We want a low driverless vehicle that runs under a loaded Euro pallet (1,200 x 800), picks it up and carries it off. We'd build 150 a year and sell through dealers to small factories that can't rebuild their halls. It carries 1,500 kg. The load's middle can sit 80 mm off lengthwise, 40 mm off sideways and 700 mm above the faces you lift on. Those faces are 440 mm above the floor at every station, in two strips from 75 to 300 mm either side of the middle. Everything else under there stays above 340 mm. Go in with at least 15 mm to spare, raise the load at least 15 mm, and take no more than 8 s. The station legs stand 1,050 mm apart. Keep the vehicle under 1,700 mm long, and let it turn on the spot.

Laden speed is at least 1.3 m/s. Floors are old, with dips of 8 mm, and get mopped, so IP44. It runs 10 hours on 48 V, like our other machines, then recharges in 2.5 hours with nobody touching it. People walk around it: ISO 3691-4, with person detection and stop circuit at PL d.

Dealers' tail lifts take 400 kg. Their technicians must change a drive wheel or the battery with hand tools. If it dies under a load, someone must be able to power it from outside, set the load down and push it away without opening it. Aim for a build cost of about €25,000, and there's little money for tooling.

# The design

**What the pallet leaves free**

The pallet's bottom boards hang down to 340 mm, and the lifting faces lie between them. So I split the load plane into two beams, 120 mm wide and centred 180 mm either side of the middle, above a deck at 293 mm. A single lifting plate would hit the centre board. Lowered, the beams are at 408 mm; raised, 463 mm. A lip at each beam end stands 8 mm higher and sets the real entry height, 416 mm.

A budget of 310 kg would be too low for the vehicle: adding up the pieces gives about 354 kg, and I use that for the loads. Laden, it weighs 1,854 kg, or 18.2 kN.

With the load's middle 80 and 40 mm off, one end carries 0.5 + 80/1,160 = 57% and one side 0.5 + 40/360 = 61%. The worst column bears 14.7 x 0.57 x 0.61 = 5.1 kN. Stopping at 1 m/s² in a curve of 0.5 m/s² adds about 0.45 and 0.73 kN. I design for 6.5 kN.

**Lifting 55 mm from a shallow body**

A scissor lift starts almost flat here, where it pushes worst. Hydraulics need a power pack and valves to hold the load. I choose four bought 10 kN screw jacks with Tr20 x 4 spindles. The thread's lead angle is about 4°, below its friction angle, so it holds without power.

One long shaft would tie all four together, but at 66 mm above the floor it would run through the battery. So each end has its own 400 W motor, a 5:1 bevel gearbox and short cross shafts to two 4:1 jacks. Encoders keep the ends level. A motor gives 1.27 x 5 x 0.95 x 4 x 2π / 0.004 x 0.3 = 11.4 kN against 8.4 kN of payload on the worse end. At 3,000 rpm the lift moves 10 mm/s.

Each hollow C45 column, 60 mm across, carries the jack's nut in its foot and slides in two dry bushes. The beams are 4 mm S355 boxes. If the pallet's middle board alone pressed on the worse beam, 9.0 kN over 1,160 mm gives 2.6 kN m, or about 80 MPa across a sole window. Each beam is fixed at the front and slotted at the rear, so the columns can't bind.

**Keeping the tyres on an old floor**

Two driven wheels at mid-length turn the vehicle on the spot. Steered drive units would also do it, but add two more axes and need room to swivel.

Rigidly mounted drive wheels would hang over a dip. Springs don't suit both states: a laden tyre bears some 3.9 kN, and two such springs would lift an empty vehicle of 3.5 kN. So the load itself presses the tyres down. Each side has two rockers with a caster at each outer end. The front rocker carries the drive wheel, and the rear one bears on it through a link. With levers of 270 and 210 mm, the tyres get 210/480 = 44% of the pin loads; caster trail moves that to about 43%. A rocker swings 2.1°, or 270 x sin 2.1° = 9.9 mm at the wheel.

The most laden pin carries about 6.2 kN at rest, and I estimate 9 kN in a braked curve. With its trail turned inward, that caster then bears 9 x 270/440 = 5.5 kN, or 560 kg, against its rating of 850 kg. The arm's plate is 12 mm thick. A hollow section and a cheek close it against the twist of a swivelling caster.

Each wheel has a 750 W motor and a 20:1 planetary gearbox: 2.4 x 20 x 0.94 = 45 N m rated, with a 120 N m peak. Rolling at 2% resistance takes 18 N m a wheel; speeding up at 0.5 m/s² takes 65 N m. Two taper roller bearings carry the axle, so the wheel's load stays off the gears. The tyre's middle overhangs the outer bearing's by only 20 mm. Across the vehicle, the two motor tails end 24 mm apart, so the drives fill the width.

**A frame without press tools**

At 150 a year, with little tooling money, the frame is laser-cut S355, mostly 5 mm, folded and welded. Only faces that need accuracy are machined afterwards: the jack beds are milled and drilled, and the holes for pivots and hatch screws reamed in the finished frame. The upper covers are 2 mm aluminium, and the skirts below them steel. A side cover weighs about 1.8 kg, where steel would weigh over 5. The lid stays steel, since its weight and stiffness help to squeeze the seals. The rounded corners are the exception to folding: four shapes, 300 of each a year, are enough for simple ABS moulds. Display bezel and service box are printed in PA12.

The drive wheel comes out through a hatch 212 mm wide. That cuts the side wall's lower chord, so a 35 x 6 mm bar bridges it on two fitted shoulder screws. I estimate 6 kN along the bar.

**Power, signals and people**

The battery sits ahead of the drives and the electrics behind. The wheel motors run in a covered tunnel between them, and the lift gear stands in a well at each end. The battery holds 48 x 72 = 3.46 kWh. At an estimated mean of 280 W, which counts on a rolling resistance nearer 1.5% than the 2% above, 85% of that lasts 10.5 hours. Open charging contacts would face a mopped floor, so I use an inductive coil. An aluminium shield spans the opening in the steel floor round it.

Two 275° safety scanners at opposite corners look out through a slot between 105 and 183 mm. Four stop buttons sit on the bevels. The wheel motors make the controlled stop; their spring brakes hold, and take over if that stop fails.

Power cables run mainly on the right and signals on the left, through foam seals in the bay's walls. The wheel motors' cables have long slopes that follow the rockers. Each cover is wired on the bench and plugs into a junction box.

**Building it and opening it again**

Rockers go into the welded frame from below, then wheels and hatches. Each lift end is built on its bed with slack couplings, so its two columns can be levelled before clamping. Electrics, harness, covers, lid and beams follow.

A wheel change needs the vehicle unladen and jacked up, the side skirt and the hatch off. For the battery, both beams come off first, because the columns pass through the lid. Then the lid lifts off, and five plugs and two straps free it. A recess at the rear holds isolator, keys and a power socket, in reach under a load.

If a lift drive fails, power from that socket can't set the load down. So at each corner without a scanner, a 14 mm hole through skirt and side wall leads to the hexagon in the end of a jack's worm. With the isolator open, a ratchet there winds both columns of that end down, 1 mm a turn, while the motor's closed brake slips. Lifting the worse end would ask 4.4 N m of the cross shaft, and lowering asks less, so the hand needs at most 1.5 x 5 / 0.95 + 4.4 = 12.3 N m. The couplings grip with 15 N m. A station leg may stand only 73 mm from the skirt, so the 6 mm bit goes in on short extension bars, added one by one. Bit, bars and ratchet are to come with each vehicle, but aren't in the model yet. The two ends are wound in turn, five turns at a time, to keep the load nearly level.

**Check against the brief**

- Payload and load position: met by calculation for lift and casters; worst column 6.5 kN on a 10 kN jack. The estimates of pitch, welds, caster load and grip in this list put the load still further off, at 100, 50 and 800 mm. The chassis would then pitch on its rockers at 1.7 m/s², against 1 m/s² in a stop. The caster pads' welds see up to an estimated 80 MPa when a laden caster swings round. Their fatigue life must be worked out before release and then tested, and the welds enlarged if it falls short.
- Entry and lift: met; 440 - 416 = 24 mm going in, 463 - 440 = 23 mm raised, 5.5 s for the full stroke, against 15 mm, 15 mm and 8 s.
- Lifting strips and the 340 mm limit: met; the beams lie from 120 to 240 mm, and the stop buttons, the highest things outside the strips, reach about 308 mm.
- Station legs and length: met; 941 mm over the stop buttons, between legs 1,050 mm apart, and 1,533 mm with the bezel, under 1,700 mm.
- Turning on the spot: met; starting a laden turn takes an estimated 60 N m a wheel, of the 120 N m peak.
- Speed: met; 1.5 m/s at 2,865 rpm, where 1.3 m/s is asked.
- Dips of 8 mm: met for the drive wheels, whose rockers give 9.9 mm. A twisted floor can leave one caster hanging, and another may then take an estimated 755 kg.
- Grip: to be tested. In a curve the lighter tyre keeps an estimated 2.3 kN, so a 1 m/s² stop needs 927 / 2,300 = 0.40 there, or about 0.32 once rolling resistance helps, before the curve's own side force. A mopped floor may give less, and the vehicle could then slide into someone. Before release, grip must be measured wet, on the spring brakes too, and the scanner fields lengthened or the speed cut towards 1.3 m/s to suit.
- 48 V: met. Ten hours: not shown. The mean may reach 3,456 x 0.85 / 10 = 294 W, but at 2% rolling resistance it would be some 315 W, which lasts 9.3 hours. Unless the resistance measures nearer 1.5%, the battery must grow. Recharge: 72 / 40 = 1.8 hours before any taper, to be tested.
- IP44: to be tested.
- ISO 3691-4 and PL d: scanners and safety controller are rated PL d; the amplifiers' safe torque off has no stated level yet. The level of the whole circuit must be worked out, and the circuit is to be validated. The standard's other demands aren't shown, and need a risk assessment before release.
- Mass: met at about 354 kg of the tail lifts' 400 kg, to be confirmed on a scale.
- Wheel and battery with hand tools: met, but removing the beams makes the battery slow to reach.
- Recovery: met at a station for a flat battery; the socket powers the lift and a key frees the wheel brakes. If a lift drive itself fails there, each end is wound down by hand from outside, with at most 12.3 N m against the couplings' 15 N m. A brake can hold more than its rating, so this is to be tried before release. If a jack or gearbox seizes, the load must be taken off by other means; that case stays open until a device and method for it are settled. Between stations, supports must first be slid under the pallet. It is narrower than the vehicle, so stands that reach in over the deck without tipping must be designed and supplied before release. Until then, recovery between stations misses the brief; the model doesn't yet have the stands.
- Volume of 150 a year: served by processes that need no press tools.
- Build cost: not costed, so the €25,000 isn't shown; bought pieces, frame, moulds and assembly must be priced before release. Bought jacks, casters and gearboxes, the laser-cut frame and only four moulded shapes serve it.

design.py (build123d, millimetres) builds the pieces and their assembly, and ends with product, the parts list, where each made piece names the folder of its shop programs. Its other words: bodies: what moves as one, the first standing still; joins: how the copies of a body hold; joints: a tree, each at 0 in the pose drawn; stops: copies that meet at the end of a range; loops: pins that close a linkage; couples: gears, screws, belts and cables; rolls: how it runs on the floor; cables: drawn only; order: each copy with the way it comes from, and how far; show: about six seconds of the product at work; along: threaded on before the wire is fixed; bends: pressed aside as the other moves; carries: the load of its use; yearly: how many are made in a year; spec: the ratings, loads, sizes and flows of such a product; drives: what moves each axis; tools: tool points with their payload; tolerances: datums, sizes and fits that matter, by piece. Part 1 of 5:

FILE: design.py
"""Underride mobile robot for 1,500 kg, with differential drive and two lifting beams.

x runs across, y lengthwise with the display at -y, z up from the floor. Frame plates and covers have their origin
on the floor under the vehicle's middle and are drawn for the right side or the rear end; a half turn gives the others.
"""
import math
import re
from functools import cache

from build123d import *


# ---------------------------------------------------------------- outer body
LENGTH, WIDTH, DECK = 1530, 910, 293
SIDE, END = WIDTH / 2, LENGTH / 2
BEVEL, CORNER_R = 23, 33
BAND = 183  # underside of the upper band
LEDGE, SKIRT_LOW, SKIRT_IN = 105, 27, 3
CORE_X, CORE_Y = 372, 681  # back wall of the scanner slot
CORE_CUT = 59  # the core's corner is cut off behind each scanner
SEAM_X, SEAM_Y, SKIRT_SEAM_X, SEAM = 347, 675, 352, 1.5
LID_X, LID_Y = 372, 648
SHEET, SHEET_R = 2, 2  # covers and their inner bend radius
EDGE_BREAK = 0.3  # covers, frame plates and beams are brushed on both faces before they are folded, welded and coated
THICK_R = 8  # inner bend radius of the 5 mm shelves and power plate
SHELL, AIR = 3, 0.3  # wall of the moulded corners, and the play of what is set into sheet
DRAFT, CORE_DRAFT = 0.6, 1.1  # degrees outside and inside the corners' walls
EDGE_RIB, SHUT_OFF = 2, 3  # a rib inside each upright edge of a corner, and the degrees that its edge leans, where the mould shuts
GAP = 1  # between the covers and the core
SIDE_COVER_SCREW, END_COVER_SCREW, CORNER_SCREW = (378, 655), (323, 655), (378, 690)
LOW_CORNER_SCREW, SKIRT_SCREW = (397, -697), (343, 750)
LUG, LUG_LAP, INSERT_BOSS = (21, 30), 4, (9, 8)  # what holds a scanner's lower corner
SINK = 6.8  # countersinks for M3, ISO 10642
SIDE_LIGHT = dict(z=226, high=28, bar=(0, 175), first=179, pitch=31, count=13)
END_LIGHT = dict(z=226, high=18, bar=(108, 275), first=278, pitch=19.5, count=3)
WINDOW_TOP, WINDOW_LOW = 636, 546  # black radio window on each side skirt
WINDOW_CUT, WINDOW_Z = (480, 44), 63  # opening behind it
SCREEN, SCREEN_Z = (116, 70), 237
BEZEL_W, BEZEL_T, BEZEL_TOP = 152, 3, 289
PANEL, BEZEL_BOX, BEZEL_DEEP = (121, 77), (139, 83), 13  # display panel and the box round it
PANEL_SCREWS = [(i * 65, j * 30) for i in (1, -1) for j in (1, -1)]
STOP_Y, STOP_D, STOP_H, STOP_RING, PANEL_HOLE = 580, 31, 25, (30, 1.5), 22.3
SERVICE, SERVICE_Z, SERVICE_PLAY = (186, 62, 20), 227, 1  # the service panel's recess: wide, high and deep, and its play in the rear cover
SERVICE_FLANGE, SERVICE_SCREWS = (216, 76, 4), [(i * 101, SERVICE_Z + j * 22) for i in (1, -1) for j in (1, -1)]  # on the rear wall
SERVICE_TOP, SERVICE_MOUTH, SERVICE_MOUTH_Y = 265, (164, 42), 716  # its terminals are reached through this opening
SERVICE_LID, SERVICE_LID_SCREWS = (192, 58, 3), [(i * 88, y) for i in (1, -1) for y in (-10, 21)]
BUTTON_X, BUTTON_DEEP = {"Key switch": -74, "Reset button": -43, "Release switch": -12, "Service socket": 74}, 28  # in that recess
ISOLATOR, ISOLATOR_X, ISOLATOR_KNOB = (46, 46, 40), 33, 32  # between them
PANEL_GASKET, PANEL_SEAT = 1, 0.8  # flat gaskets of the isolator, the switches and the socket, free and squeezed
ISOLATOR_SCREWS = [(i * 18, j * 18) for i in (1, -1) for j in (1, -1)]  # 36 square, M4
HANDLE_X, HANDLE, HANDLE_CUT = 222, (78, 125), (64, 108)
HANDLE_GASKET, HANDLE_SEAT = 1.5, 1  # its foam, free and squeezed
LATCH_X, LATCH_Y, LATCH_D = 292, 315, 28
STIFFENER_X, STIFFENER, STIFFENER_L = 110, 15, 840  # angles under the lid
COLLAR_D, COLLAR_T, COLLAR_STEP, COLLAR_PCD, GUIDE_D, GUIDE_TOP = 117, 3, 94, 105, 80, 302
COLLAR_SEAT = 0.8  # the collar's gasket as squeezed
NUT_RING, WIPER_RING, LID_HOLE = (113, 5), (70, 5), GUIDE_D + 4  # ring under the lid, wiper ring, and the lid's holes
SCANNER_X, SCANNER_Y, SCANNER_D, SCANNER_LOW = 385, 695, 84, 124
SCANNER_TOP, SCANNER_W = 215, 88
SCANNER_BACK = (SCANNER_X + SCANNER_Y - CORE_X - CORE_Y + CORE_CUT) / math.sqrt(2)  # from its axis to the wall
GUARD_W, GUARD_NOSE, GUARD_TOP = 96, 44, 117
BRACKET_TOP, SCANNER_SCREW, BRACKET_SCREW, SCANNER_WAY = 276, (16, 200), (24, 262), 255
GROMMET, GROMMET_LIP = (12, 18, 24), (2, 1)  # bore, seat and flange; length and height of the lip that snaps through
DIFFUSER_W, DIFFUSER_T, DIFFUSER_END, DIFFUSER_POCKET = 50, 12, 3, (30, 9, 7)
SIDE_DIFFUSER_L, END_DIFFUSER_L, END_DIFFUSER_X = 860, 236, 218
SIDE_BOARD, END_BOARD, BOARD_T, BOARD_HOLE = (426, 48), (234, 48), 1.6, 3.2  # LED boards
SIDE_BOARD_Y = SIDE_DIFFUSER_L / 4
SIDE_BOARD_HOLES = [(i * 130, j * 20) for i in (1, -1) for j in (1, -1)]
SIDE_DIFFUSER_HOLES = [(i * SIDE_BOARD_Y + x, y) for i in (1, -1) for x, y in SIDE_BOARD_HOLES]
END_BOARD_HOLES = [(i * 55, j * 20) for i in (1, -1) for j in (1, -1)]
SIDE_BOARD_PLUG, END_BOARD_PLUG, SOCKET_H = 170, 80, 7  # sockets on the boards' backs, from the middle

# ---------------------------------------------------------------- lift
STROKE, LOAD_PLANE = 55, 408
COLUMN_X, COLUMN_Y, COLUMN_D = 180, 580, 60
BEAM_W, BEAM_H, BEAM_T, BEAM_SOLE, BEAM_L = 120, 100, 4, 1260, 1406
SOLE_WINDOW, SOLE_PITCH, SOLE_WINDOWS = (72, 150, 20), 175, 6  # wide, long and corner radius
BEAM_NOTCH, BEAM_TIP = 70, 12  # the gusset runs from this height to this depth at the tip
LIP, LIP_RISE = (102, 5, 16), 8
BEAM_Z = LOAD_PLANE + STROKE - BEAM_H  # the beams stand raised
BLOCK, BLOCK_SCREWS = (110, 70, 87), [(i * 40, j * 22) for i in (1, -1) for j in (1, -1)]  # head block
BLOCK_BORE, BLOCK_THREAD, LOCK_BORE = 26, 18, 14
SPIGOT_D, SPIGOT_L, LOCK_Z, LOCK_SUNK, BEAM_FLOAT = 40, 28, 16, 9, 3  # column head, its cross screw, and the slots' play
SPIGOT_LAND, SPIGOT_TIP = 5, 36  # the head fits its block on a short land and tapers above it, so that a tilted beam can't wedge
COLUMN_L, COLUMN_BORE = 203, (28, 185)
NUT_FLANGE, NUT_BODY, NUT_PCD, NUT_THREAD = (52, 10), (30, 44), 40, 13
KEY_Z, KEY_D, KEY_SEAT, KEY_L, KEY_SINK = 91, 16, 22, 28, (11, 6.5)  # key above the column's foot, sunk to this radius
KEY_PLAY, OVERRUN = 0.4, 2  # in its slot, whose ends are the hard stops beyond the stroke
JACK, JACK_Y, JACK_R, JACK_PILOT = (98, 104, 62), 4, 10, (62, 4)  # housing, its middle from the spindle, its corners and its boss
JACK_HOLES = [(i * 36, y) for i in (1, -1) for y in (-36, 45)]
DOWEL, DOWEL_RISE, JACK_DOWELS, BEVEL_DOWELS = (6, 16), 7, [(0, -36), (0, 45)], [(48, 0), (-48, 0)]  # shanks p6 in H7
DOWEL_PLAY = 0.2  # of their heads in the bought cases, whose holes are made apart from the beds'
WORM_Y, WORM_Z, LEAD, JACK_RATIO, BEVEL_RATIO = 32, 31, 4, 4, 5
WORM_SOCKET = (6, 8)  # hexagon in each end of a worm, across flats and deep
SPINDLE_D, SPINDLE_TOP = 20, 173  # Tr20 x 4
GUIDE_SPIGOT, SPIGOT_SHORT, VENT_D, VENT_Z = 74, 0.5, 6, 30
FOOT_PLATE, FOOT_STOCK = 10, 0.4  # the guide's foot is ground square to its bore after welding
FOOT_T = FOOT_PLATE - FOOT_STOCK
BUSH_OD, BUSH_L, BUSH_LOW = 65, 20, 64
GUIDE_FLAT, FLAT_L, SWITCH_SCREWS, SWITCH_REACH = 38.5, 48, (25, 45), 64  # seat, screws and face of the switch bracket
SWITCH_L, SWITCH_T = 44, 3
SHAFT_D, SHAFT_L, SHAFT_X, SHAFT_KEY = 14, 38, 84, (5, 32, 3)  # cross shaft, DIN 6885 key
COUPLING, COUPLING_FREE = (34, 40), 12  # the shafts end this far apart, and leave its middle free to flex
BEVEL_BOX, BEVEL_TOP = 66, 82
BEVEL_HOLES = [(i * 48, j * 21.5) for i in (1, -1) for j in (1, -1)]
HUB_WALL, CLAMP_OFF, CLAMP_SEAT, CLAMP_Z, SLIT = 11, 4, 4, 12, 1.5  # slit clamping hubs and their M4 screws
LIFT_SERVO = dict(flange=60, pilot=50, pcd=70, screw=5, shaft=14, nose=28, body=90, brake=33, encoder=22, swivel=0, clock=-90)

# ---------------------------------------------------------------- running gear, all of it
WHEEL_D, WHEEL_W, WHEEL_X, WHEEL_RATIO = 200, 50, 335, 20
AXLE_Z = WHEEL_D / 2
CASTER_X, CASTER_Y, CASTER_H, CASTER_D, CASTER_TRAIL = 312, 480, 122, 90, 40
CASTER_W, CASTER_WEB, CASTER_CROWN, CASTER_PIN = 46, 12, 1.5, 20  # each of the twin wheels, the fork between them, their crown and axle
PAD = (104, 135, 12)
PAD_TOP = CASTER_H + PAD[2]
PAD_HOLES = [(i * 40, j * 52.5) for i in (1, -1) for j in (1, -1)]  # caster plate 105 x 80, M10
ARM_T, ARM_LOW, ROCKER_X, PIVOT_Y, PIVOT_Z = 12, 30, 294, 270, 62
ARM_TUBE, ARM_TUBE_Y = (30, 50, 3), (232, 542)  # hollow section EN 10219: wide, high and wall, and its ends
ARM_TOP, ARM_KNEE, CHEEK_T = PAD_TOP + ARM_TUBE[1], 390, 4  # the plate sweeps down from this y, well short of the pad's weld
LINK_Z, LINK_L, LINK_W, LINK_T, LINK_PLAY, EYE_R = 178, 56, 30, 4, 0.5, 19  # upright over the wheel's axis, from rocker to rear rocker
LINK_PIN, LINK_GRIP, LINK_HEAD, LINK_BUSH, LINK_TIP = 16, 0.04, (21, 2.5), 18, 2
CLIP, CLIP_GROOVE, CLIP_LUG = (1, 2.2), (15.2, 1.1), (3.4, 3.7, 1.7, 3.3)  # DIN 471 16 x 1: thick and wide; lugs wide, high, hole and gap
ROCKER_SWING = 2.1  # degrees: 10 mm at the wheel
ROCKER_STOP, BUFFER = 135, (25, 20)  # rubber buffers, from the pivots
BUFFER_SQUEEZE = 1.5  # by then a rising caster's pad meets the steel heel of a cross member
PIN_D, PIN_PLAY, PIN_HEAD, PIN_FLAT = 30, 0.05, 10, 10
PIVOT_BUSH, BUSH_FLANGE, END_PLAY = (34, 16), (42, 2), 1
HUB_D, HUB_SEAT = 50, 48
KEEPER, KEEPER_HOLES = (56, 21, 5), [(18, 21), (-18, 21)]
# The wheel drive is measured along its axis, outward from the rocker's inner face.
HOUSING_D, HOUSING_BACK, HOUSING_NOSE, HOUSING_END, HOUSING_PCD = 116, -36, 84, 46, 100
HOUSING_THREADS, AXLE_BACK, AXLE_RELIEF, AXLE_KEY = (16, 13), 48, (3, 1.2), (6, 2.8)
TAPER_BORE, TAPER_OD, TAPER_W, TAPER_SEATS = 40, 68, 19, (-3, 17)  # bearings 32008
SEAL, AXLE_CAP = (50, 72, 8), (28, 7)
AXLE_END, AXLE_FLANGE, AXLE_FACE, AXLE_PCD, AXLE_BORE, AXLE_KEYED = -32, 80, 58, 62, 20, 40
LOCK_NUT = (58, 9)  # KM8, M40 x 1.5
RIM_D, RIM_BORE, DISC_T = 160, 140, 10
GEARBOX_D, GEARBOX_L, GEARBOX_PILOT = 80, 90, 80
WHEEL_SERVO = dict(flange=80, pilot=70, pcd=90, screw=6, shaft=19, nose=35, body=98, brake=32, encoder=20, swivel=-25, clock=0)
DRIVE_X = ROCKER_X - ARM_T / 2
TYRE_IN = WHEEL_X - WHEEL_W / 2 - DRIVE_X

# ---------------------------------------------------------------- frame, all of it
CLEARANCE, WALL, FRAME_TOP, RIM_T = 25, 5, 285, 4
FRONT_FLOOR_T = 3  # under the battery
FLOOR_TOP, RIM_TOP = CLEARANCE + WALL, FRAME_TOP + RIM_T
WALL_LOW, WALL_R, WALL_RETURN = 35, 10, 275  # the side walls' lower edge and bend radius, and where they butt on the end walls
WEB_X, WEB_SLOT = 215, (55, 156)  # outer face of the webs; half width and top of the gearboxes' way
CHANNEL = CORE_X - WALL - WEB_X
MEMBER_GAP, MEMBER_WINDOW = 64, (330, 160, 135)  # between each end's two cross members; the outer one's window: wide, high, and its middle
BAY_Y, BED_Y = CASTER_Y - MEMBER_GAP / 2 - WALL, CASTER_Y + MEMBER_GAP / 2 + WALL
BED_X, BED_T, BED_PLATE, BED_SEAT = 228, 10, 12, (526, 652)  # the seat between these y is milled from the plate after welding
BED_TOP = CLEARANCE + BED_T
WIND_DOWN, WIND_HOLE = (-COLUMN_Y - WORM_Y, BED_TOP + WORM_Z), 14  # holes in side wall and skirt, in line with a worm, to wind a dead lift down by hand
BED_CLAMPS = [(x, 663) for x in (-195, -65, 65, 195)]  # holes that hold it in the welding jig and on the mill, and then drain the well
CASTER_ARCH, ARCH_TOP = 92, 200  # half width of the arch in a side wall; top of those in the cross members
BRIDGE_W, BRIDGE_T, HEEL_X, HOIST_HOLE = 64, 6, 338, (320, 250, 30)  # buffers' bridges, the hard stops' inner edge, and holes for shackles
HATCH, HATCH_R, HATCH_PLAY = (212, 206), 20, 0.5  # width and top of the opening that a drive wheel comes out through
HATCH_BAR, HATCH_BAR_T = (276, 35), 6  # it is the wall's lower chord across that opening, and the load presses it end to end
HATCH_SCREWS = [(i * 123, WALL_LOW + HATCH_BAR[1] / 2) for i in (1, -1)]
FITTED, FITTED_HEAD, FITTED_THREAD = (10, 10), (16, 7, 5), (8, 13)  # its shoulder screws, ISO 7379: shoulder; head and key; thread
FITTED_PLAY, FITTED_LEAD_IN, FITTED_NUT = 0.03, 0.5, (13, 8, 17.9)  # f9 in H7; their flange nuts: flats, high and flange
GASKET_W, GASKET_T, GASKET_WALL, RIM_OUT = 10, 2.2, 0.6, (390, 700)
SEAM_SEAL, SEAM_SEAL_OUT = (634, 1288), 2  # lips under the end and side covers: long, and how far outside the lid
DECK_POST = 5.4  # clinch standoffs under the covers' screws
LATCH_THREAD, LATCH_SCREWS, RECEPTACLE_H, LATCH_DRAW = 14, [(0, 17), (0, -17)], 6, 2
WAY, WAY_X, WAY_Z, WEB_WAY_Y = (76, 30), 100, 250, 260  # cable ways
LOOM_Y, LOOM_X, LOOM_WAY = 127, 252, (52, 22)  # the front looms leave the bay behind the battery, and run on outside the webs
END_WAY, SIDE_WAY = (-267, 236), (-600, WAY_Z)  # the covers' leads come in here, at the corners without a scanner
FOAM_T, FOAM_SEAT, SPACER_D = 3, 2, 8  # every foam seal, free and squeezed down to its spacers
SPACER_HOLE = SPACER_D - 0.3  # the foam keeps hold of them
SEAL_PLATE, SEAL_SCREWS, SEAL_FRAME_T = (110, 46), [(47, 0), (-47, 0)], 3  # seals over the ways
GUARD_WALL, GUARD_LIPS = 1.5, (3, 1)  # edge guards in the open ways
# Each seal's holes: place along and across it, and the cable's diameter.
SEAL_HOLES = {
    "motor": {"power": (-18, 0, 12), "encoder": (18, 0, 5)},
    "service": {"power": (-28, 0, 12), "encoder": (-13, 6, 5), "release": (-13, -6, 4), "from isolator": (1, 0, 8), "to isolator": (16, 0, 8), "socket": (30, 0, 5)},
    "panel": {"keys": (-29, 5, 5), "release": (-29, -9, 4), "from isolator": (-12, 0, 8), "to isolator": (12, 0, 8), "socket": (31, 6, 5)},
    "signal": {k: (10 * k - 30, 0, 5) for k in range(7)},
    "charger": {"coil": (-26, 0, 8), "supply": (-4, 0, 10), "data": (18, 0, 5), "antenna": (30, 0, 3)},
    "antenna": {"antenna": (-20, 0, 3), "chopper": (12, 0, 10)},
}
BAY_GASKET, HANDLE_DIP = 7.5, (61, 27)  # hollow seal on the walls of the electrics' bay; its way under the handles
FAN, FAN_T, FILTER_T, FAN_PITCH, FAN_Z = 80, 25, 5, 71.5, 243
OUTRIGGER, OUTRIGGER_T, OUTRIGGER_SCREW = (55, 40, 28), 4, (11, 19)  # reach, width, leg; screws in the leg
OUTRIGGER_TAP, OUTRIGGER_STUD = 22, 44  # from the wall
UPPER_SIDE, UPPER_END = (-540, -200, 200, 540), (-230, 230)  # outriggers of the covers
LOWER_SIDE, LOWER_END = (-596, -140, 140, 596), (-140, 140)  # those of the skirts
# Plates under the lower corners, measured outward along the diagonal from a scanner's axis, and across it.
CORNER_PLATE, CORNER_TAB = [(-4, 33), (23, 60), (58, 25)], (73.5, 24, 40)  # outline; the tab's face, width and lower end
TUNNEL_Y, TUNNEL_FOOT, TUNNEL_TOP, TUNNEL_WAY = 57, 80, 215, (145, 27)  # cover over the wheel motors
EDGE_SEAL, TUNNEL_GAP = 2.5, 1.8  # foam on its edges, free and squeezed
TUNNEL_SCREWS = [(x, 71) for x in (-180, 0, 180)]

# ---------------------------------------------------------------- electrics, all of them
BATTERY, BATTERY_Y, GRIP, GRIP_X = (400, 300, 180), -258, (60, 120, 45), 155  # pack, and the recesses of its two handles
STRAP_X, STRAP_W, STRAP_FOOT, BATTERY_PLAY, PAD_L, PAD_Y = 70, 30, 24, 1, 40, 115
STRAP_HOLES = [(i * STRAP_X, j * (BATTERY[1] / 2 + 15)) for i in (1, -1) for j in (1, -1)]
COIL, COIL_Y, COIL_FACE = 250, 261, CLEARANCE - 1  # its face stands proud of the floor
COIL_WINDOW, SHIELD, SHIELD_T = (340, 330), (372, 358), 5  # no steel within 40 of the coil; an aluminium shield shuts the window
SHIELD_SCREWS = [(i * 178, COIL_Y + j * 60) for i in (1, -1) for j in (1, -1)]
COIL_HOLES = [(i * 133, j * 133) for i in (1, -1) for j in (1, -1)]
CHARGER, CHARGER_AT = (48, 330, 116), (240, 150)  # above the rear rocker's hub
CHARGER_HOLES = [(i * 130, j * 25) for i in (1, -1) for j in (1, -1)]
CHOPPER, CHOPPER_AT = (40, 160, 100), (280, 150)
CHOPPER_HOLES = [(i * 60, j * 35) for i in (1, -1) for j in (1, -1)]
PLATE_X, PLATE_Y, PLATE_T, POST = (12, WEB_X - WALL), (82, 440), 5, 35
SHIELD_TOP = FLOOR_TOP + SHIELD_T
PLATE_TOP = SHIELD_TOP + POST + PLATE_T
POSTS = [(x, y) for x in (59, 151) for y in (89, 433)]
ALL_POSTS = [(i * x, y) for i in (1, -1) for x, y in POSTS]
PLATE_FLANGE, FLANGE_SCREWS, FLANGE_Z = 40, (130, 257, 384), 102  # the power plate passes its heat to the web
FLANGE_WASHER = (10, 1)  # captive on those screws, so that their tips stay clear of the charger behind the web
ANTENNA_Y, ANTENNA_Z, ANTENNA_SCREW, ANTENNA_BOOT = 196, 55, 45, (10, 12)  # its lead goes through the wall in a rubber boot
RAIL_AT, RAIL_L, RAIL_SCREW = (-108, 266), 188, 86  # top-hat rail 35 x 7.5, EN 60715
CONTROL_BOARD, CONTROL_BOARD_AT, BOARD_POST = (120, 80), (-140, 368), 10
CONTROL_BOARD_HOLES = [(i * 55, j * 35) for i in (1, -1) for j in (1, -1)]
CONTROL_BOARD_PLUGS = {"supply": (38, -30), "computer": (14, -30), "rail": (-10, -30), "bus": (-36, -30),
                       "rear lights": (38, 30), "front lights": (16, 30), "rear fan": (-4, 30), "front fan": (-22, 30), "sounder": (-40, 30)}
# Bought units: case, M4 holes in its feet, plugs on its top, and the places on the plates.
UNITS = {
    "amplifier": dict(case=(40, 110, 80), feet=[(0, 61), (0, -61)], at=[(x, 153) for x in (36, 82, 128, 174)],
                      plugs={"motor": (0, -44), "encoder": (-8, -22), "speed out": (8, -22), "in": (-8, 0), "out": (8, 0), "brake": (0, 22), "supply": (0, 44)}),
    "fuse": dict(case=(26, 66, 30), feet=[(0, 39), (0, -39)], plugs={"in": (0, -22), "out": (0, 22)}, at=[(186, 274)]),
    "releaser": dict(case=(26, 66, 44), feet=[(0, 39), (0, -39)], at=[(155, 274)],
                     plugs={"left": (0, -24), "right": (0, -8), "supply": (0, 8), "switch": (0, 24)}),
    "contactor": dict(case=(44, 66, 56), feet=[(0, 39), (0, -39)], plugs={"out": (8, -22), "in": (8, 22), "coil": (-12, 0)}, at=[(116, 274)]),
    "busbar": dict(case=(74, 66, 36), feet=[(0, 39), (0, -39)], at=[(53, 274)],
                   plugs={name: (18 * k - 27, y) for y, names in ((-24, ("right", "left", "rear", "front")), (-8, ("chopper", "minus", "switched")),
                                                                  (8, ("screens", "releaser", "socket minus")), (24, ("converter", "permanent", "isolator")))
                          for k, name in enumerate(names)}),
    "converter": dict(case=(150, 80, 36), feet=[(81, 0), (-81, 0)], plugs={"in": (55, 15), "out": (-55, 15)}, at=[(108, 368)]),
    "computer": dict(case=(160, 100, 56), feet=[(86, 0), (-86, 0)], at=[(-110, 156)],
                     plugs={name: (40 * k - 60, y) for y, names in ((-34, ("battery", "display", "lift bus", "wheel bus")), (34, ("charger", "network", "supply", "gyro")))
                            for k, name in enumerate(names)}),
    "gyro": dict(case=(34, 30, 18), feet=[(23, 0), (-23, 0)], plugs={"data": (0, 0)}, at=[(-45, 345)]),
    "sounder": dict(case=(34, 34, 24), feet=[(23, 0), (-23, 0)], plugs={"supply": (9, 9)}, at=[(-45, 392)]),
}
# Units on the rail: width, place along the rail, plugs.
RAIL_UNITS = {
    "safety": dict(wide=64, at=44, plugs={name: (20 * k - 20, y) for y, names in (
        (-34, ("right stops", "front scanner", "wheel torque")), (-17, ("battery", "left speed", "lift torque")), (0, ("network", "right speed", "contactor")),
        (17, ("keys",)), (34, ("supply", "left stops", "rear scanner"))) for k, name in enumerate(names)}),
    "inputs": dict(wide=30, at=-4, plugs={name: (0, 17 * k - 34) for k, name in enumerate(("front low", "front high", "rear low", "rear high", "board"))}),
    "switch": dict(wide=28, at=-34, plugs={name: (0, 17 * k - 34) for k, name in enumerate(("computer", "front scanner", "safety", "radio", "rear scanner"))}),
    "radio": dict(wide=28, at=-63, plugs={"network": (0, -30), "left": (0, 0), "right": (0, 30)}),
}
RAIL_UNIT, RAIL_BUS, PLUG_H = (90, 80), (152, 24), 12
JUNCTION, JUNCTION_AT, JUNCTION_SCREWS = (70, 58, 25), (END_WAY[0], 243), [(28, 0), (-28, 0)]  # box for the covers' plugs
JUNCTION_FEEDS = {"stops": -18, "lights": 0, "display": 18}  # the harness plugs into its inner end
JUNCTION_PORTS = {"side lights": (-11, 11), "stops": (11, 11), "end lights": (-11, -11), "display": (11, -11)}  # and the covers into its face

# ---------------------------------------------------------------- threads and fits
PITCH = {3: 0.5, 4: 0.7, 5: 0.8, 6: 1, 8: 1.25, 10: 1.5}
CLEAR = {3: 3.4, 4: 4.5, 5: 5.5, 6: 6.6, 8: 9, 10: 11}
SLIDE, LEAD_IN = 0.05, 0.8  # a spigot's play, and the chamfer of every seat
CUP_GRIP, CONE_GRIP = 0.025, 0.015  # bearing seats N7 and m5
BUSH_GRIP, SEAL_GRIP = 0.08, 0.2  # wrapped bushes and rubber-covered seals come this much over their H7 bores
UP = (Align.CENTER, Align.CENTER, Align.MIN)
DOWN = (Align.CENTER, Align.CENTER, Align.MAX)


# ================================================================ sketches and features that several pieces share
def outline(*corners):
    """A polygon. A third number rounds its corner to that radius, or chamfers it if negative."""
    with BuildSketch() as shape:
        Polygon(*[c[:2] for c in corners], align=None)
        for x, y, size in (c for c in corners if len(c) == 3):
            corner = shape.vertices().sort_by_distance((x, y, 0))[0]
            fillet(corner, size) if size > 0 else chamfer(corner, -size)
    return shape.sketch


def mirrored(*corners):
    """The outline whose half at +x is given, from bottom to top."""
    return outline(*corners, *[(-c[0], *c[1:]) for c in reversed(corners)])


def folded(points, thickness, radius):
    """The section of a folded sheet. The points follow one face, and the metal lies to their left."""
    ways = [(Vector(b) - Vector(a)).normalized() for a, b in zip(points, points[1:])]
    face, back = [], []
    for k, point in enumerate(points):
        before, after = ways[max(k - 1, 0)], ways[min(k, len(ways) - 1)]
        left = Vector(0, 0, 1).cross(before + after) / (1 + before.dot(after))
        other, turn = Vector(point) + left * thickness, before.cross(after).Z
        radii = ((radius + thickness,), (radius,)) if turn > 1e-6 else ((radius,), (radius + thickness,)) if turn < -1e-6 else ((), ())
        face.append((*point, *radii[0]))
        back.append((other.X, other.Y, *radii[1]))
    return outline(*face, *reversed(back))


def ring(pcd, count=4, start=45):
    """Points on a bolt circle."""
    angles = [math.radians(start + 360 * k / count) for k in range(count)]
    return [(pcd / 2 * math.cos(a), pcd / 2 * math.sin(a)) for a in angles]


def holes(plane, points, d, depth):
    """Holes that go from a plane against its normal."""
    with Locations(*[plane.location * Pos(*point) for point in points]):
        Cylinder(d / 2, depth, align=DOWN, mode=Mode.SUBTRACT)


def blind_threads(plane, points, size, depth):
    """Tapped holes, drilled three pitches deeper than their thread."""
    holes(plane, points, size, depth)
    holes(plane, points, round(size - PITCH[size], 1), depth + 3 * PITCH[size])


def countersunk(z, points, depth):
    """Holes for flush M3 screws, from a height downward."""
    with Locations(*[(*point, z) for point in points]):
        CounterSinkHole(CLEAR[3] / 2, SINK / 2, depth, counter_sink_angle=90)


def pin_holes(plane, points):
    """Reamed holes for a pivot pin, with a lead-in on the side that it comes from."""
    with Locations(*[plane.location * Pos(*point) for point in points]):
        CounterSinkHole(PIN_D / 2, PIN_D / 2 + LEAD_IN, WALL, counter_sink_angle=90)


def break_edges(sheet, size):
    """Chamfers the cut edges of a sheet's two faces, round holes apart. A size of 0 leaves them as the laser does."""
    if not size:
        return
    beside, skin, rim = {}, list(sheet.faces().sort_by(SortBy.AREA)[-2:]), []
    for face in sheet.faces():
        for edge in face.edges():
            beside.setdefault(edge, []).append(face)
    for face in skin:
        for edge in face.edges():
            other, middle = next(f for f in beside[edge] if f != face), edge @ 0.5
            if face.normal_at(middle).dot(other.normal_at(middle)) > 0.999:  # the face runs on over a bend
                skin += [] if other in skin else [other]
            elif not edge.is_closed:
                rim.append(edge)
    chamfer(rim, size)


def level(z):
    return Plane.XY.offset(z)


def side_face(x):
    """Faces +x; its coordinates are y and z."""
    return Plane.YZ.offset(x)


def end_face(y):
    """Faces -y; its coordinates are x and z."""
    return Plane.XZ.offset(-y)


def on(plane, points):
    """Places on a plane, with z along its normal."""
    return [plane.location * Pos(*point) for point in points]


def pairs(x, y):
    return [(x, y), (-x, y)]


def outrigger_screws(upper, lower):
    """Where the outriggers' screws enter a wall: along it, and high."""
    across, drop = OUTRIGGER_SCREW
    return ([(at + i * across, BAND + SHEET + drop) for at in upper for i in (1, -1)]
            + [(at + i * across, LEDGE - SHEET - drop) for at in lower for i in (1, -1)])


SCANNER_AT = Pos(SCANNER_X, SCANNER_Y) * Rot(0, 0, 45)  # its x points out of the corner
PLAIN_AT = Pos(SCANNER_X, -SCANNER_Y) * Rot(0, 0, -45)  # the same place in a corner without a scanner
STOP_PLANE = Plane((SIDE - BEVEL / 2, 0, DECK - BEVEL / 2), x_dir=(0, 1, 0), z_dir=(1, 0, 1))
COLUMNS = [(i * COLUMN_X, j * COLUMN_Y) for j in (1, -1) for i in (j, -j)]
SHEET_SCREWS = pairs(*SIDE_COVER_SCREW) + pairs(*END_COVER_SCREW)
LATCHES = [(i * LATCH_X, j * LATCH_Y) for i in (1, -1) for j in (1, -1)]


# ================================================================ covers
def band_section(core, outside, inner):
    return folded([(core + GAP, BAND), (outside, BAND), (outside, DECK - BEVEL), (outside - BEVEL, DECK), (inner, DECK)], SHEET, SHEET_R)


def light_pattern(z, high, bar, first, pitch, count):
    """A pointed bar that fades into two rows of triangles, both ways from the middle."""
    point, base, web = 0.38 * high, 0.58 * pitch, 0.07 * high
    start = [(bar[0] + point / 2, z + high / 2), (bar[0], z), (bar[0] + point / 2, z - high / 2)] if bar[0] else [(0, z + high / 2), (0, z - high / 2)]
    with BuildSketch() as pattern:
        Polygon(*start, (bar[1] - point, z - high / 2), (bar[1], z), (bar[1] - point, z + high / 2), align=None)
        for row, (low, top) in enumerate([(z + web, z + high / 2), (z - high / 2, z - web)]):
            for k in [*range(count + row), count + row + 1]:
                at, (foot, tip) = first + k * pitch / 2, (top, low) if (k + row) % 2 == 0 else (low, top)
                Polygon((at - base / 2, foot), (at + base / 2, foot), (at, tip), align=None)
        mirror(about=Plane.YZ)
    return pattern.sketch


def scanner_room():
    """The opening for a scanner in the underside of the upper band."""
    half = GUARD_W / 2 + 2
    with BuildSketch() as room:
        with Locations(SCANNER_AT):
            Circle(half)
            Rectangle(2 * SCANNER_BACK, 2 * half, align=(Align.MAX, Align.CENTER))
    return room.sketch


def ears(field):
    """The covers' lower flanges run on under the corners, to a mitre; they locate them."""
    inset = SHELL + SEAM
    with BuildSketch() as flange:
        add(field)
        RectangleRounded(WIDTH - 2 * inset, LENGTH - 2 * inset, CORNER_R - inset, mode=Mode.INTERSECT)
    return flange.sketch


def make_side_cover(edge_break=EDGE_BREAK):
    half, mitre = SEAM_Y - SEAM / 2, (SEAM_Y - LID_Y) / (LID_X - SEAM_X)
    with BuildPart() as cover:
        with BuildSketch(Plane.XZ):
            add(band_section(CORE_X, SIDE, SEAM_X + 2 * SEAM))
        extrude(amount=half, both=True)
        with BuildSketch(level(BAND)):
            tip = CORE_Y + SIDE - CORE_X - GAP
            add(ears(outline((CORE_X + GAP, -CORE_Y), (SIDE, -tip), (SIDE, tip), (CORE_X + GAP, CORE_Y))))
        extrude(amount=SHEET)
        with BuildSketch(level(DECK)):  # the lid's opening, and the mitres to the end covers
            knee = LID_Y - SEAM / 3
            reach = knee + mitre * (LID_X + SEAM - SEAM_X)
            Polygon((LID_X + SEAM, -knee), (LID_X + SEAM, knee), (SEAM_X, reach), (SEAM_X, -reach), align=None)
        extrude(amount=-SHEET, mode=Mode.SUBTRACT)
        with BuildSketch(side_face(SIDE)):
            add(light_pattern(**SIDE_LIGHT))
        extrude(amount=-SHEET, mode=Mode.SUBTRACT)
        with BuildSketch(level(BAND)):
            add(scanner_room())
        extrude(amount=SHEET, mode=Mode.SUBTRACT)
        holes(STOP_PLANE, pairs(STOP_Y, 0), PANEL_HOLE, SHEET)
        countersunk(DECK, [(SIDE_COVER_SCREW[0], j * SIDE_COVER_SCREW[1]) for j in (1, -1)], SHEET)
        holes(level(BAND + SHEET), [(CORE_X + OUTRIGGER_TAP, y) for y in UPPER_SIDE], CLEAR[4], SHEET)
        break_edges(cover.part, edge_break)
    return cover.part


@cache
def end_cover():
    half, inner = SEAM_X - SEAM / 2, LID_Y + SEAM
    with BuildPart() as cover:
        with BuildSketch(Plane.YZ):
            add(band_section(CORE_Y, END, inner))
        extrude(amount=half, both=True)
        with BuildSketch(level(BAND)):
            add(ears(mirrored((CORE_X, CORE_Y + GAP), (CORE_X + END - CORE_Y - GAP, END))))
        extrude(amount=SHEET)
        with BuildSketch(level(DECK)):  # wings that meet the side covers in a mitre
            add(mirrored((LID_X - 3 * SEAM, inner), (LID_X - 3 * SEAM, inner + SEAM), (half, SEAM_Y - SEAM)))
        extrude(amount=-SHEET)
        with BuildSketch(end_face(END)):
            add(light_pattern(**END_LIGHT))
        extrude(amount=SHEET, mode=Mode.SUBTRACT)
        with BuildSketch(level(BAND)):
            add(scanner_room())
        extrude(amount=SHEET, mode=Mode.SUBTRACT)
        countersunk(DECK, pairs(*END_COVER_SCREW), SHEET)
        holes(level(BAND + SHEET), [(x, CORE_Y + OUTRIGGER_TAP) for x in UPPER_END], CLEAR[4], SHEET)
    return cover.part


def make_front_cover(edge_break=EDGE_BREAK):
    low, top = SCREEN_Z - BEZEL_BOX[1] / 2 - AIR, SCREEN_Z + BEZEL_BOX[1] / 2 + SHEET
    edge = END - (top - DECK + BEVEL)  # the opening ends square to the bevel
    with BuildPart() as cover:
        add(end_cover())
        with BuildSketch(Plane.YZ):
            Polygon((END + 5, low), (END + 5, top + 5), (edge + 5, top + 5), (edge - 5, top - 5), (edge - 5, low), align=None)
        extrude(amount=BEZEL_BOX[0] / 2 + AIR, both=True, mode=Mode.SUBTRACT)
        break_edges(cover.part, edge_break)
    return cover.part


def make_rear_cover(edge_break=EDGE_BREAK):
    with BuildPart() as cover:
        add(end_cover())
        with BuildSketch(end_face(END)):  # passes over the service panel without touching it
            with Locations((0, SERVICE_Z)):
                RectangleRounded(SERVICE[0] + 2 * SERVICE_PLAY, SERVICE[1] + 2 * SERVICE_PLAY, 5 + SERVICE_PLAY)
        extrude(amount=SHEET, mode=Mode.SUBTRACT)
        break_edges(cover.part, edge_break)
    return cover.part


SERVICE_BACK, SERVICE_FLOOR = CORE_Y + FOAM_SEAT, END - SERVICE[2] - SHELL
SERVICE_ROOM = (SERVICE[0] - 2 * SHELL, SERVICE[1] - 2 * SHELL)
SERVICE_LID_AT = Pos(0, SERVICE_MOUTH_Y, SERVICE_TOP)


def make_service_panel():
    """A sealed box on the rear wall. Its recess keeps the isolator, the keys and the socket within the outline, and in reach under a load."""
    wide, high, deep = SERVICE
    floor, back, top = end_face(SERVICE_FLOOR), end_face(SERVICE_BACK), Plane(SERVICE_LID_AT)
    with BuildPart() as panel:
        with BuildSketch(end_face(END)):
            with Locations((0, SERVICE_Z)):
                RectangleRounded(wide, high, 5)
        extrude(amount=END - SERVICE_BACK)
        with BuildSketch(back):
            with Locations((0, SERVICE_Z)):
                RectangleRounded(*SERVICE_FLANGE[:2], 6)
        extrude(amount=-SERVICE_FLANGE[2])
        with BuildSketch(top):  # the lid's seat
            RectangleRounded(*SERVICE_LID[:2], 4)
        extrude(amount=SERVICE_Z + high / 2 - SHELL - SERVICE_TOP)
        with Locations(*on(back, SERVICE_SCREWS), *on(top, SERVICE_LID_SCREWS)):  # collars that set the gaskets' squeeze
            Cylinder(SPACER_D / 2 - 0.5, FOAM_SEAT, align=UP)
        for face, depth in ((end_face(END), deep), (floor, SERVICE_FLOOR - SERVICE_BACK)):  # the recess, and the room behind it
            with BuildSketch(face):
                with Locations((0, SERVICE_Z)):
                    RectangleRounded(*SERVICE_ROOM, 5 - SHELL)
            extrude(amount=depth, mode=Mode.SUBTRACT)
        with BuildSketch(top):
            RectangleRounded(*SERVICE_MOUTH, 4)
        extrude(amount=SERVICE_Z - SERVICE_TOP, mode=Mode.SUBTRACT)
        holes(floor, [(x, SERVICE_Z) for x in BUTTON_X.values()], PANEL_HOLE, SHELL)
        holes(floor, [(ISOLATOR_X, SERVICE_Z)], ISOLATOR_KNOB + 1, SHELL)
        holes(floor, [(ISOLATOR_X + x, SERVICE_Z + z) for x, z in ISOLATOR_SCREWS], CLEAR[4], SHELL)
        holes(end_face(CORE_Y), SERVICE_SCREWS, CLEAR[4], FOAM_SEAT + SERVICE_FLANGE[2])
        holes(top.offset(FOAM_SEAT), SERVICE_LID_SCREWS, 2.3, 9)
    return panel.part


def make_service_gasket():
    with BuildPart() as gasket:
        with BuildSketch():
            with Locations((0, SERVICE_Z)):
                RectangleRounded(*SERVICE_FLANGE[:2], 6)
                RectangleRounded(*SERVICE_ROOM, 5 - SHELL, mode=Mode.SUBTRACT)
        extrude(amount=FOAM_T)
        holes(level(FOAM_T), SERVICE_SCREWS, SPACER_HOLE - 1, FOAM_T)
    return gasket.part


def make_service_lid():
    with BuildPart() as lid:
        with BuildSketch():
            RectangleRounded(*SERVICE_LID[:2], 4)
        extrude(amount=SERVICE_LID[2])
        holes(level(SERVICE_LID[2]), SERVICE_LID_SCREWS, CLEAR[3], SERVICE_LID[2])
    return lid.part


def make_service_lid_gasket():
    with BuildPart() as gasket:
        with BuildSketch():
            RectangleRounded(*SERVICE_LID[:2], 4)
            RectangleRounded(*SERVICE_MOUTH, 4, mode=Mode.SUBTRACT)
        extrude(amount=FOAM_T)
        holes(level(FOAM_T), SERVICE_LID_SCREWS, SPACER_HOLE - 1, FOAM_T)
    return gasket.part


def slope(degrees):
    return math.tan(math.radians(degrees))


def corner_body(section, side, end, field, low):
    """A section, given from the corner's axis outward, led along the side, round the corner and along the end."""
    x, y, leg = side - CORNER_R, end - CORNER_R, 100
    across_side, across_end = Plane.XZ.offset(-y).shift_origin((x, y, 0)), Plane.YZ.offset(x).shift_origin((x, y, 0))
    with BuildPart() as body:
        with BuildSketch(across_side):
            add(section)
        revolve(axis=Axis((x, y, 0), (0, 0, 1)), revolution_arc=90)
        for plane, way in ((across_side, (0, -1, 0)), (across_end, (-1, 0, 0))):
            with BuildSketch(plane):
                add(section)
            extrude(amount=leg, dir=way)
        with Locations((x, y, low)):
            Box(leg, leg, section.bounding_box().size.Y, align=(Align.MAX, Align.MAX, Align.MIN))
        if field:
            with BuildSketch(level(low)):
                add(field)
            extrude(amount=DECK - BAND + 1, taper=DRAFT, mode=Mode.INTERSECT)
    return body.part


def corner_field(seam_x, trim):
    """What lies between a corner's two seams, less a margin along each."""
    x, y = seam_x + SEAM / 4 + trim, SEAM_Y + SEAM / 4 + trim
    return outline((x, y), (SIDE + 5, y), (SIDE + 5, END + 5), (x, END + 5))


def upper_section(inset, draft):
    r, top, edge = CORNER_R - inset, DECK - inset, SHEET + SHEET_R - inset
    flat = CORNER_R - BEVEL - inset * slope(22.5)
    high = (top - BAND - r + flat) / (1 - slope(draft))  # the wall meets the bevel here
    return outline((0, BAND), (r, BAND), (r - high * slope(draft), BAND + high, edge), (flat, top, edge), (0, top))


def lower_section(inset, draft):
    r, top = CORNER_R - inset, LEDGE - inset
    return outline((0, SKIRT_LOW), (r, SKIRT_LOW), (r - (top - SKIRT_LOW) * slope(draft), top, SHEET + SHEET_R - inset), (0, top))


def upper_corner_body():
    """An upper corner as one solid."""
    return corner_body(upper_section(0, DRAFT), SIDE, END, corner_field(SEAM_X, 0), BAND)


def upper_corner_mouth():
    """The opening between its two edge ribs."""
    return corner_body(upper_section(SHELL, SHUT_OFF), SIDE, END, None, BAND)


def lower_corner_body():
    """A lower corner as one solid, notched for the core."""
    with BuildSketch() as field:
        add(corner_field(SKIRT_SEAM_X, 0))
        Rectangle(CORE_X + AIR, CORE_Y + AIR, align=Align.MIN, mode=Mode.SUBTRACT)
    return corner_body(lower_section(0, DRAFT), SIDE - SKIRT_IN, END - SKIRT_IN, field.sketch, SKIRT_LOW)


def lower_corner_mouth():
    """The opening between its two edge ribs."""
    return corner_body(lower_section(SHELL, SHUT_OFF), SIDE - SKIRT_IN, END - SKIRT_IN, None, SKIRT_LOW)


@cache
def make_scanner_corner():
    room = corner_body(upper_section(SHELL, CORE_DRAFT), SIDE, END, corner_field(SEAM_X, EDGE_RIB), BAND)
    with BuildPart() as corner:
        add(upper_corner_body())
        add(upper_corner_mouth(), mode=Mode.SUBTRACT)
        add(room, mode=Mode.SUBTRACT)
        with Locations((*CORNER_SCREW, RIM_TOP)):
            Cylinder(4, DECK - RIM_TOP - 1, align=UP)  # stands on the rim
        countersunk(DECK, [CORNER_SCREW], DECK - RIM_TOP)
    return corner.part


def make_plain_corner():
    with BuildPart() as corner:
        add(make_scanner_corner())
        mirror(about=Plane.XZ, mode=Mode.REPLACE)
    return corner.part


@cache
def bumper_shell():
    room = corner_body(lower_section(SHELL, CORE_DRAFT), SIDE - SKIRT_IN, END - SKIRT_IN, corner_field(SKIRT_SEAM_X, EDGE_RIB), SKIRT_LOW)
    with BuildPart() as shell:
        add(lower_corner_body())
        add(lower_corner_mouth(), mode=Mode.SUBTRACT)
        add(room, mode=Mode.SUBTRACT)
    return shell.part


LUG_LOW = LEDGE - SHEET - SHELL


def bumper_lug():
    """It reaches under the end skirt, from the edge of the rib inward."""
    edge = END - SKIRT_IN - SHELL - (LUG_LOW - SKIRT_LOW) * slope(SHUT_OFF)
    with BuildPart() as lug:
        with BuildSketch(level(LUG_LOW)):
            with Locations((SKIRT_SEAM_X + LUG_LAP, edge)):
                Rectangle(*LUG, align=Align.MAX)
        extrude(amount=SHELL, taper=DRAFT)
    return lug.part


def make_scanner_bumper():
    with BuildPart() as corner:
        add(bumper_shell())
        add(bumper_lug())
        with BuildSketch(-level(LUG_LOW)):
            with Locations((SKIRT_SCREW[0], -SKIRT_SCREW[1])):
                Circle(INSERT_BOSS[0] / 2)
        extrude(amount=INSERT_BOSS[1] - SHELL, taper=2)
        holes(level(LEDGE - SHEET), [SKIRT_SCREW], 4, INSERT_BOSS[1])  # heat-set insert M3
    return corner.part


def make_plain_bumper():
    with BuildPart() as corner:
        add(bumper_shell())
        mirror(about=Plane.XZ, mode=Mode.REPLACE)
        countersunk(LEDGE, [LOW_CORNER_SCREW], SHELL)
    return corner.part


def skirt_section(core, outside):
    return folded([(outside - SKIRT_IN, SKIRT_LOW), (outside - SKIRT_IN, LEDGE), (core + GAP, LEDGE)], SHEET, SHEET_R)


def make_side_skirt(edge_break=EDGE_BREAK):
    with BuildPart() as skirt:
        with BuildSketch(Plane.XZ):
            add(skirt_section(CORE_X, SIDE))
        extrude(amount=SEAM_Y - SEAM / 2, both=True)
        with BuildSketch(side_face(SIDE - SKIRT_IN)):
            with Locations((0, WINDOW_Z)):
                RectangleRounded(*WINDOW_CUT, 8)
        extrude(amount=-SHEET, mode=Mode.SUBTRACT)
        holes(level(LEDGE), [(CORE_X + OUTRIGGER_STUD, y) for y in LOWER_SIDE], 5, SHEET)  # flush studs
        holes(side_face(SIDE - SKIRT_IN), [WIND_DOWN], WIND_HOLE, SHEET)
        break_edges(skirt.part, edge_break)
    return skirt.part


def make_end_skirt(edge_break=EDGE_BREAK):
    with BuildPart() as skirt:
        with BuildSketch(Plane.YZ):
            add(skirt_section(CORE_Y, END))
        extrude(amount=SKIRT_SEAM_X - SEAM / 2, both=True)
        holes(level(LEDGE), [(x, CORE_Y + OUTRIGGER_STUD) for x in LOWER_END], 5, SHEET)  # flush studs
        countersunk(LEDGE, [SKIRT_SCREW], SHEET)
        break_edges(skirt.part, edge_break)
    return skirt.part


def make_radio_window():
    with BuildPart() as window:
        with BuildSketch():
            add(mirrored((WINDOW_LOW / 2, SKIRT_LOW), (WINDOW_TOP / 2, LEDGE - SHEET - SHEET_R, 1)))
        extrude(amount=SHEET)
    return window.part


def make_lid(edge_break=EDGE_BREAK):
    """Of steel: its weight and stiffness keep the seals squeezed beyond the latches."""
    with BuildPart() as lid:
        with BuildSketch():
            RectangleRounded(2 * LID_X, 2 * LID_Y, 2)
            with Locations(*COLUMNS):
                Circle(LID_HOLE / 2, mode=Mode.SUBTRACT)
                with Locations(*ring(COLLAR_PCD)):
                    Circle(CLEAR[4] / 2, mode=Mode.SUBTRACT)  # the collars find their guides before they are tightened
            with Locations(*pairs(HANDLE_X, 0)):
                RectangleRounded(*HANDLE_CUT, 4, mode=Mode.SUBTRACT)
            with Locations(*LATCHES):
                Circle(LATCH_THREAD / 2 + 0.1, mode=Mode.SUBTRACT)
        extrude(amount=-SHEET)
        break_edges(lid.part, edge_break)
    return lid.part

def make_lid_stiffener():
    with BuildPart() as angle:
        with BuildSketch():
            Polygon((0, 0), (STIFFENER, 0), (STIFFENER, SHEET), (SHEET, SHEET), (SHEET, STIFFENER), (0, STIFFENER), align=None)
        extrude(amount=STIFFENER_L / 2, both=True)
    return angle.part


def make_collar():
    bore = GUIDE_D / 2 + 0.5
    with BuildPart() as collar:
        with BuildSketch(Plane.XZ):
            add(outline((bore, 0), (COLLAR_D / 2, 0), (COLLAR_D / 2, COLLAR_T, -1), (COLLAR_STEP / 2, COLLAR_T),
                        (COLLAR_STEP / 2, COLLAR_T - 1), (bore, COLLAR_T - 1)))
        revolve(axis=Axis.Z)
        countersunk(COLLAR_T, ring(COLLAR_PCD), COLLAR_T)
    return collar.part


def make_collar_gasket():
    with BuildPart() as gasket:
        with BuildSketch():
            Circle(COLLAR_D / 2 - 0.5)
            Circle(GUIDE_D / 2 - 0.5, mode=Mode.SUBTRACT)  # its lip is stretched over the guide
            with Locations(*ring(COLLAR_PCD)):
                Circle(CLEAR[3] / 2, mode=Mode.SUBTRACT)
        extrude(amount=1)
    return gasket.part


def make_nut_ring():
    """It takes a collar's screws under the lid."""
    with BuildPart() as nut:
        with BuildSketch():
            Circle(NUT_RING[0] / 2)
            Circle(LID_HOLE / 2, mode=Mode.SUBTRACT)
        extrude(amount=-NUT_RING[1])
        holes(Plane.XY, ring(COLLAR_PCD), 3, NUT_RING[1])
    return nut.part


def diffuser(length, screws):
    """Bonded to the cover at z = 0; the LEDs look into its pocket."""
    with BuildPart() as bar:
        Box(length, DIFFUSER_W, DIFFUSER_T, align=UP)
        with BuildSketch(level(DIFFUSER_T)):
            RectangleRounded(length - 2 * DIFFUSER_END, DIFFUSER_POCKET[0], DIFFUSER_POCKET[2])
        extrude(amount=-DIFFUSER_POCKET[1], mode=Mode.SUBTRACT)
        holes(level(DIFFUSER_T), screws, 3, DIFFUSER_T)
    return bar.part


def make_side_diffuser():
    return diffuser(SIDE_DIFFUSER_L, SIDE_DIFFUSER_HOLES)


def make_end_diffuser():
    return diffuser(END_DIFFUSER_L, END_BOARD_HOLES)


def bare_board(size, screws):
    with BuildPart() as board:
        Box(*size, BOARD_T, align=UP)
        holes(level(BOARD_T), screws, BOARD_HOLE, BOARD_T)
    return board.part


def make_side_light_board():
    return bare_board(SIDE_BOARD, SIDE_BOARD_HOLES)


def make_end_light_board():
    return bare_board(END_BOARD, END_BOARD_HOLES)


def make_bezel():
    back = END - (BEZEL_TOP - DECK + BEVEL) + SEAM
    with BuildPart() as bezel:
        with BuildSketch(Plane.YZ):  # a saddle on the cover's face and bevel, with a seam along its top
            add(outline((END, BAND), (END + BEZEL_T, BAND), (END + BEZEL_T, BEZEL_TOP, 1), (back, BEZEL_TOP), (back, BEZEL_TOP - SEAM), (END, DECK - BEVEL)))
        extrude(amount=BEZEL_W / 2, both=True)
        with BuildSketch(end_face(END)):
            with Locations((0, SCREEN_Z)):
                Rectangle(*BEZEL_BOX)
        extrude(amount=BEZEL_DEEP)
        with BuildSketch(end_face(END + 1)):
            with Locations((0, SCREEN_Z)):
                Rectangle(PANEL[0] + 2 * AIR, PANEL[1] + 2 * AIR)
        extrude(amount=BEZEL_DEEP + 1, mode=Mode.SUBTRACT)
        with BuildSketch(end_face(END + BEZEL_T)):
            with Locations((0, SCREEN_Z)):
                Rectangle(*SCREEN)
        extrude(amount=BEZEL_T, mode=Mode.SUBTRACT)
        holes(end_face(END - BEZEL_DEEP), [(x, SCREEN_Z + z) for x, z in PANEL_SCREWS], 2.3, 10)
    return bezel.part


def make_scanner_bracket():
    """Its back is screwed to the cut corner of the core; its foot is the guard under the scanner's head."""
    back, half, edge = -SCANNER_BACK, GUARD_W / 2, SHEET + SHEET_R
    hem = LEDGE + 0.5
    with BuildPart() as bracket:
        with BuildSketch(Plane.XZ):
            add(folded([(back, BRACKET_TOP), (back, GUARD_TOP - SHEET), (GUARD_NOSE - SHEET, GUARD_TOP - SHEET), (GUARD_NOSE - SHEET, hem)], SHEET, SHEET_R))
        extrude(amount=half - edge - 2, both=True)
        with BuildSketch(side_face(back + edge + 4)):
            add(folded([(half, hem), (half, GUARD_TOP), (-half, GUARD_TOP), (-half, hem)], SHEET, SHEET_R))
        extrude(amount=GUARD_NOSE - back - 2 * edge - 6)
        with BuildSketch(side_face(back)):  # slots, to level the scan plane
            with Locations(*pairs(*BRACKET_SCREW)):
                SlotCenterToCenter(4, CLEAR[5], rotation=90)
        extrude(amount=SHEET, mode=Mode.SUBTRACT)
        holes(side_face(back + SHEET), pairs(*SCANNER_SCREW), CLEAR[5], SHEET)
        holes(side_face(back + SHEET), [(0, SCANNER_WAY)], GROMMET[2] + 5, SHEET)
    return bracket.part


# ================================================================ frame: S355, arc welded in a jig
def cable_ways(points, size=WAY):
    with BuildSketch() as ways:
        with Locations(*points):
            RectangleRounded(*size, 10)
    return ways.sketch


def seal_screws(points):
    return [(u + du, v + dv) for u, v in points for du, dv in SEAL_SCREWS]


def keeper_screws(u, z):
    return [(u + du, z + dz) for du, dz in KEEPER_HOLES]


def make_side_wall(edge_break=EDGE_BREAK):
    plan = [(CORE_X, -CORE_Y), (CORE_X, CORE_Y - CORE_CUT), (CORE_X - CORE_CUT, CORE_Y), (WALL_RETURN, CORE_Y)]
    slant = Plane(SCANNER_AT * side_face(-SCANNER_BACK).location)
    with BuildPart() as wall:
        with BuildSketch(level(WALL_LOW)):
            add(folded(plan, WALL, WALL_R))
        extrude(amount=FRAME_TOP - WALL_LOW)
        with BuildSketch(side_face(CORE_X)):  # the casters swing out under the ledge
            with Locations(*pairs(CASTER_Y, LEDGE - 1)):
                RectangleRounded(2 * CASTER_ARCH, LEDGE, 10, align=(Align.CENTER, Align.MAX))
            with Locations((0, HATCH[1])):
                RectangleRounded(*HATCH, HATCH_R, align=(Align.CENTER, Align.MAX))
            add(cable_ways([SIDE_WAY]))
        extrude(amount=-WALL, mode=Mode.SUBTRACT)
        face = side_face(CORE_X)
        holes(face, HATCH_SCREWS, FITTED[0], WALL)
        holes(face, [WIND_DOWN], WIND_HOLE, WALL)
        pin_holes(face, pairs(PIVOT_Y, PIVOT_Z))
        holes(face, keeper_screws(PIVOT_Y, PIVOT_Z) + keeper_screws(-PIVOT_Y, PIVOT_Z), 5, WALL)
        holes(face, outrigger_screws(UPPER_SIDE, LOWER_SIDE), 5, WALL)
        holes(face, pairs(ANTENNA_Y + ANTENNA_SCREW, ANTENNA_Z) + pairs(ANTENNA_Y - ANTENNA_SCREW, ANTENNA_Z), 4, WALL)
        holes(face, pairs(ANTENNA_Y, ANTENNA_Z), ANTENNA_BOOT[0] + 1, WALL)  # the front antenna's holes are spare, so that both sides are alike
        holes(slant, pairs(*BRACKET_SCREW), 5, WALL)
        holes(slant, pairs(*SCANNER_SCREW), 12, WALL)
        holes(slant, [(0, SCANNER_WAY)], GROMMET[1], WALL)
        break_edges(wall.part, edge_break)
    return wall.part


def make_wheel_hatch():
    """It lies flush in the side wall. With the skirt and this off and the vehicle jacked up, the wheel is unscrewed, lowered and drawn out."""
    half, top = HATCH[0] / 2 - HATCH_PLAY, HATCH[1] - HATCH_PLAY
    with BuildPart() as hatch:
        with BuildSketch():
            add(mirrored((half, WALL_LOW, 2), (half, top, HATCH_R - HATCH_PLAY)))
        extrude(amount=-SHEET)
    return hatch.part


def make_hatch_bar():
    """Its screws carry by their shoulders, not by friction. Its holes are reamed together with the side wall's, so each hatch keeps to its side."""
    with BuildPart() as bar:
        with BuildSketch():
            with Locations((0, WALL_LOW)):
                RectangleRounded(*HATCH_BAR, 4, align=(Align.CENTER, Align.MIN))
        extrude(amount=HATCH_BAR_T)
        with Locations(*on(level(HATCH_BAR_T), HATCH_SCREWS)):
            CounterSinkHole(FITTED[0] / 2, FITTED[0] / 2 + FITTED_LEAD_IN, HATCH_BAR_T, counter_sink_angle=90)
    return bar.part


SERVICE_WAY = (ISOLATOR_X, SERVICE_Z)


def end_wall(ways):
    with BuildPart() as wall:
        with BuildSketch(end_face(CORE_Y)):
            add(outline((WALL - CORE_X, WALL_LOW), (-BED_X - 20, WALL_LOW), (-BED_X - 10, CLEARANCE), (BED_X + 10, CLEARANCE), (BED_X + 20, WALL_LOW),
                        (WALL_RETURN, WALL_LOW), (WALL_RETURN, FRAME_TOP), (WALL - CORE_X, FRAME_TOP)))
            add(cable_ways(ways), mode=Mode.SUBTRACT)
        extrude(amount=WALL)
        holes(end_face(CORE_Y - WALL), outrigger_screws(UPPER_END, LOWER_END), 5, WALL)
    return wall.part


def make_front_wall(edge_break=EDGE_BREAK):
    with BuildPart() as wall:
        add(end_wall([END_WAY]))
        break_edges(wall.part, edge_break)
    return wall.part


def make_rear_wall(edge_break=EDGE_BREAK):
    with BuildPart() as wall:
        add(end_wall([END_WAY, SERVICE_WAY]))
        holes(end_face(CORE_Y - WALL), SERVICE_SCREWS + seal_screws([SERVICE_WAY]), 4, WALL)
        break_edges(wall.part, edge_break)
    return wall.part


FAN_HOLES = [(i * FAN_PITCH / 2, j * FAN_PITCH / 2) for i in (1, -1) for j in (1, -1)]
# A rear caster's pad, at the top of its swing, meets the heel of a bed member. The link leans then, and lets that rocker swing a little further.
LINK_LEAN = (2 * (LINK_Z - PIVOT_Z) + LINK_L) * math.sin(math.radians(ROCKER_SWING))
REAR_SLOPE = math.tan(math.radians(ROCKER_SWING)) + (LINK_L - math.sqrt(LINK_L ** 2 - LINK_LEAN ** 2)) / PIVOT_Y
HEEL = round(PAD_TOP + (BED_Y - PIVOT_Y) * REAR_SLOPE + 0.1, 1)
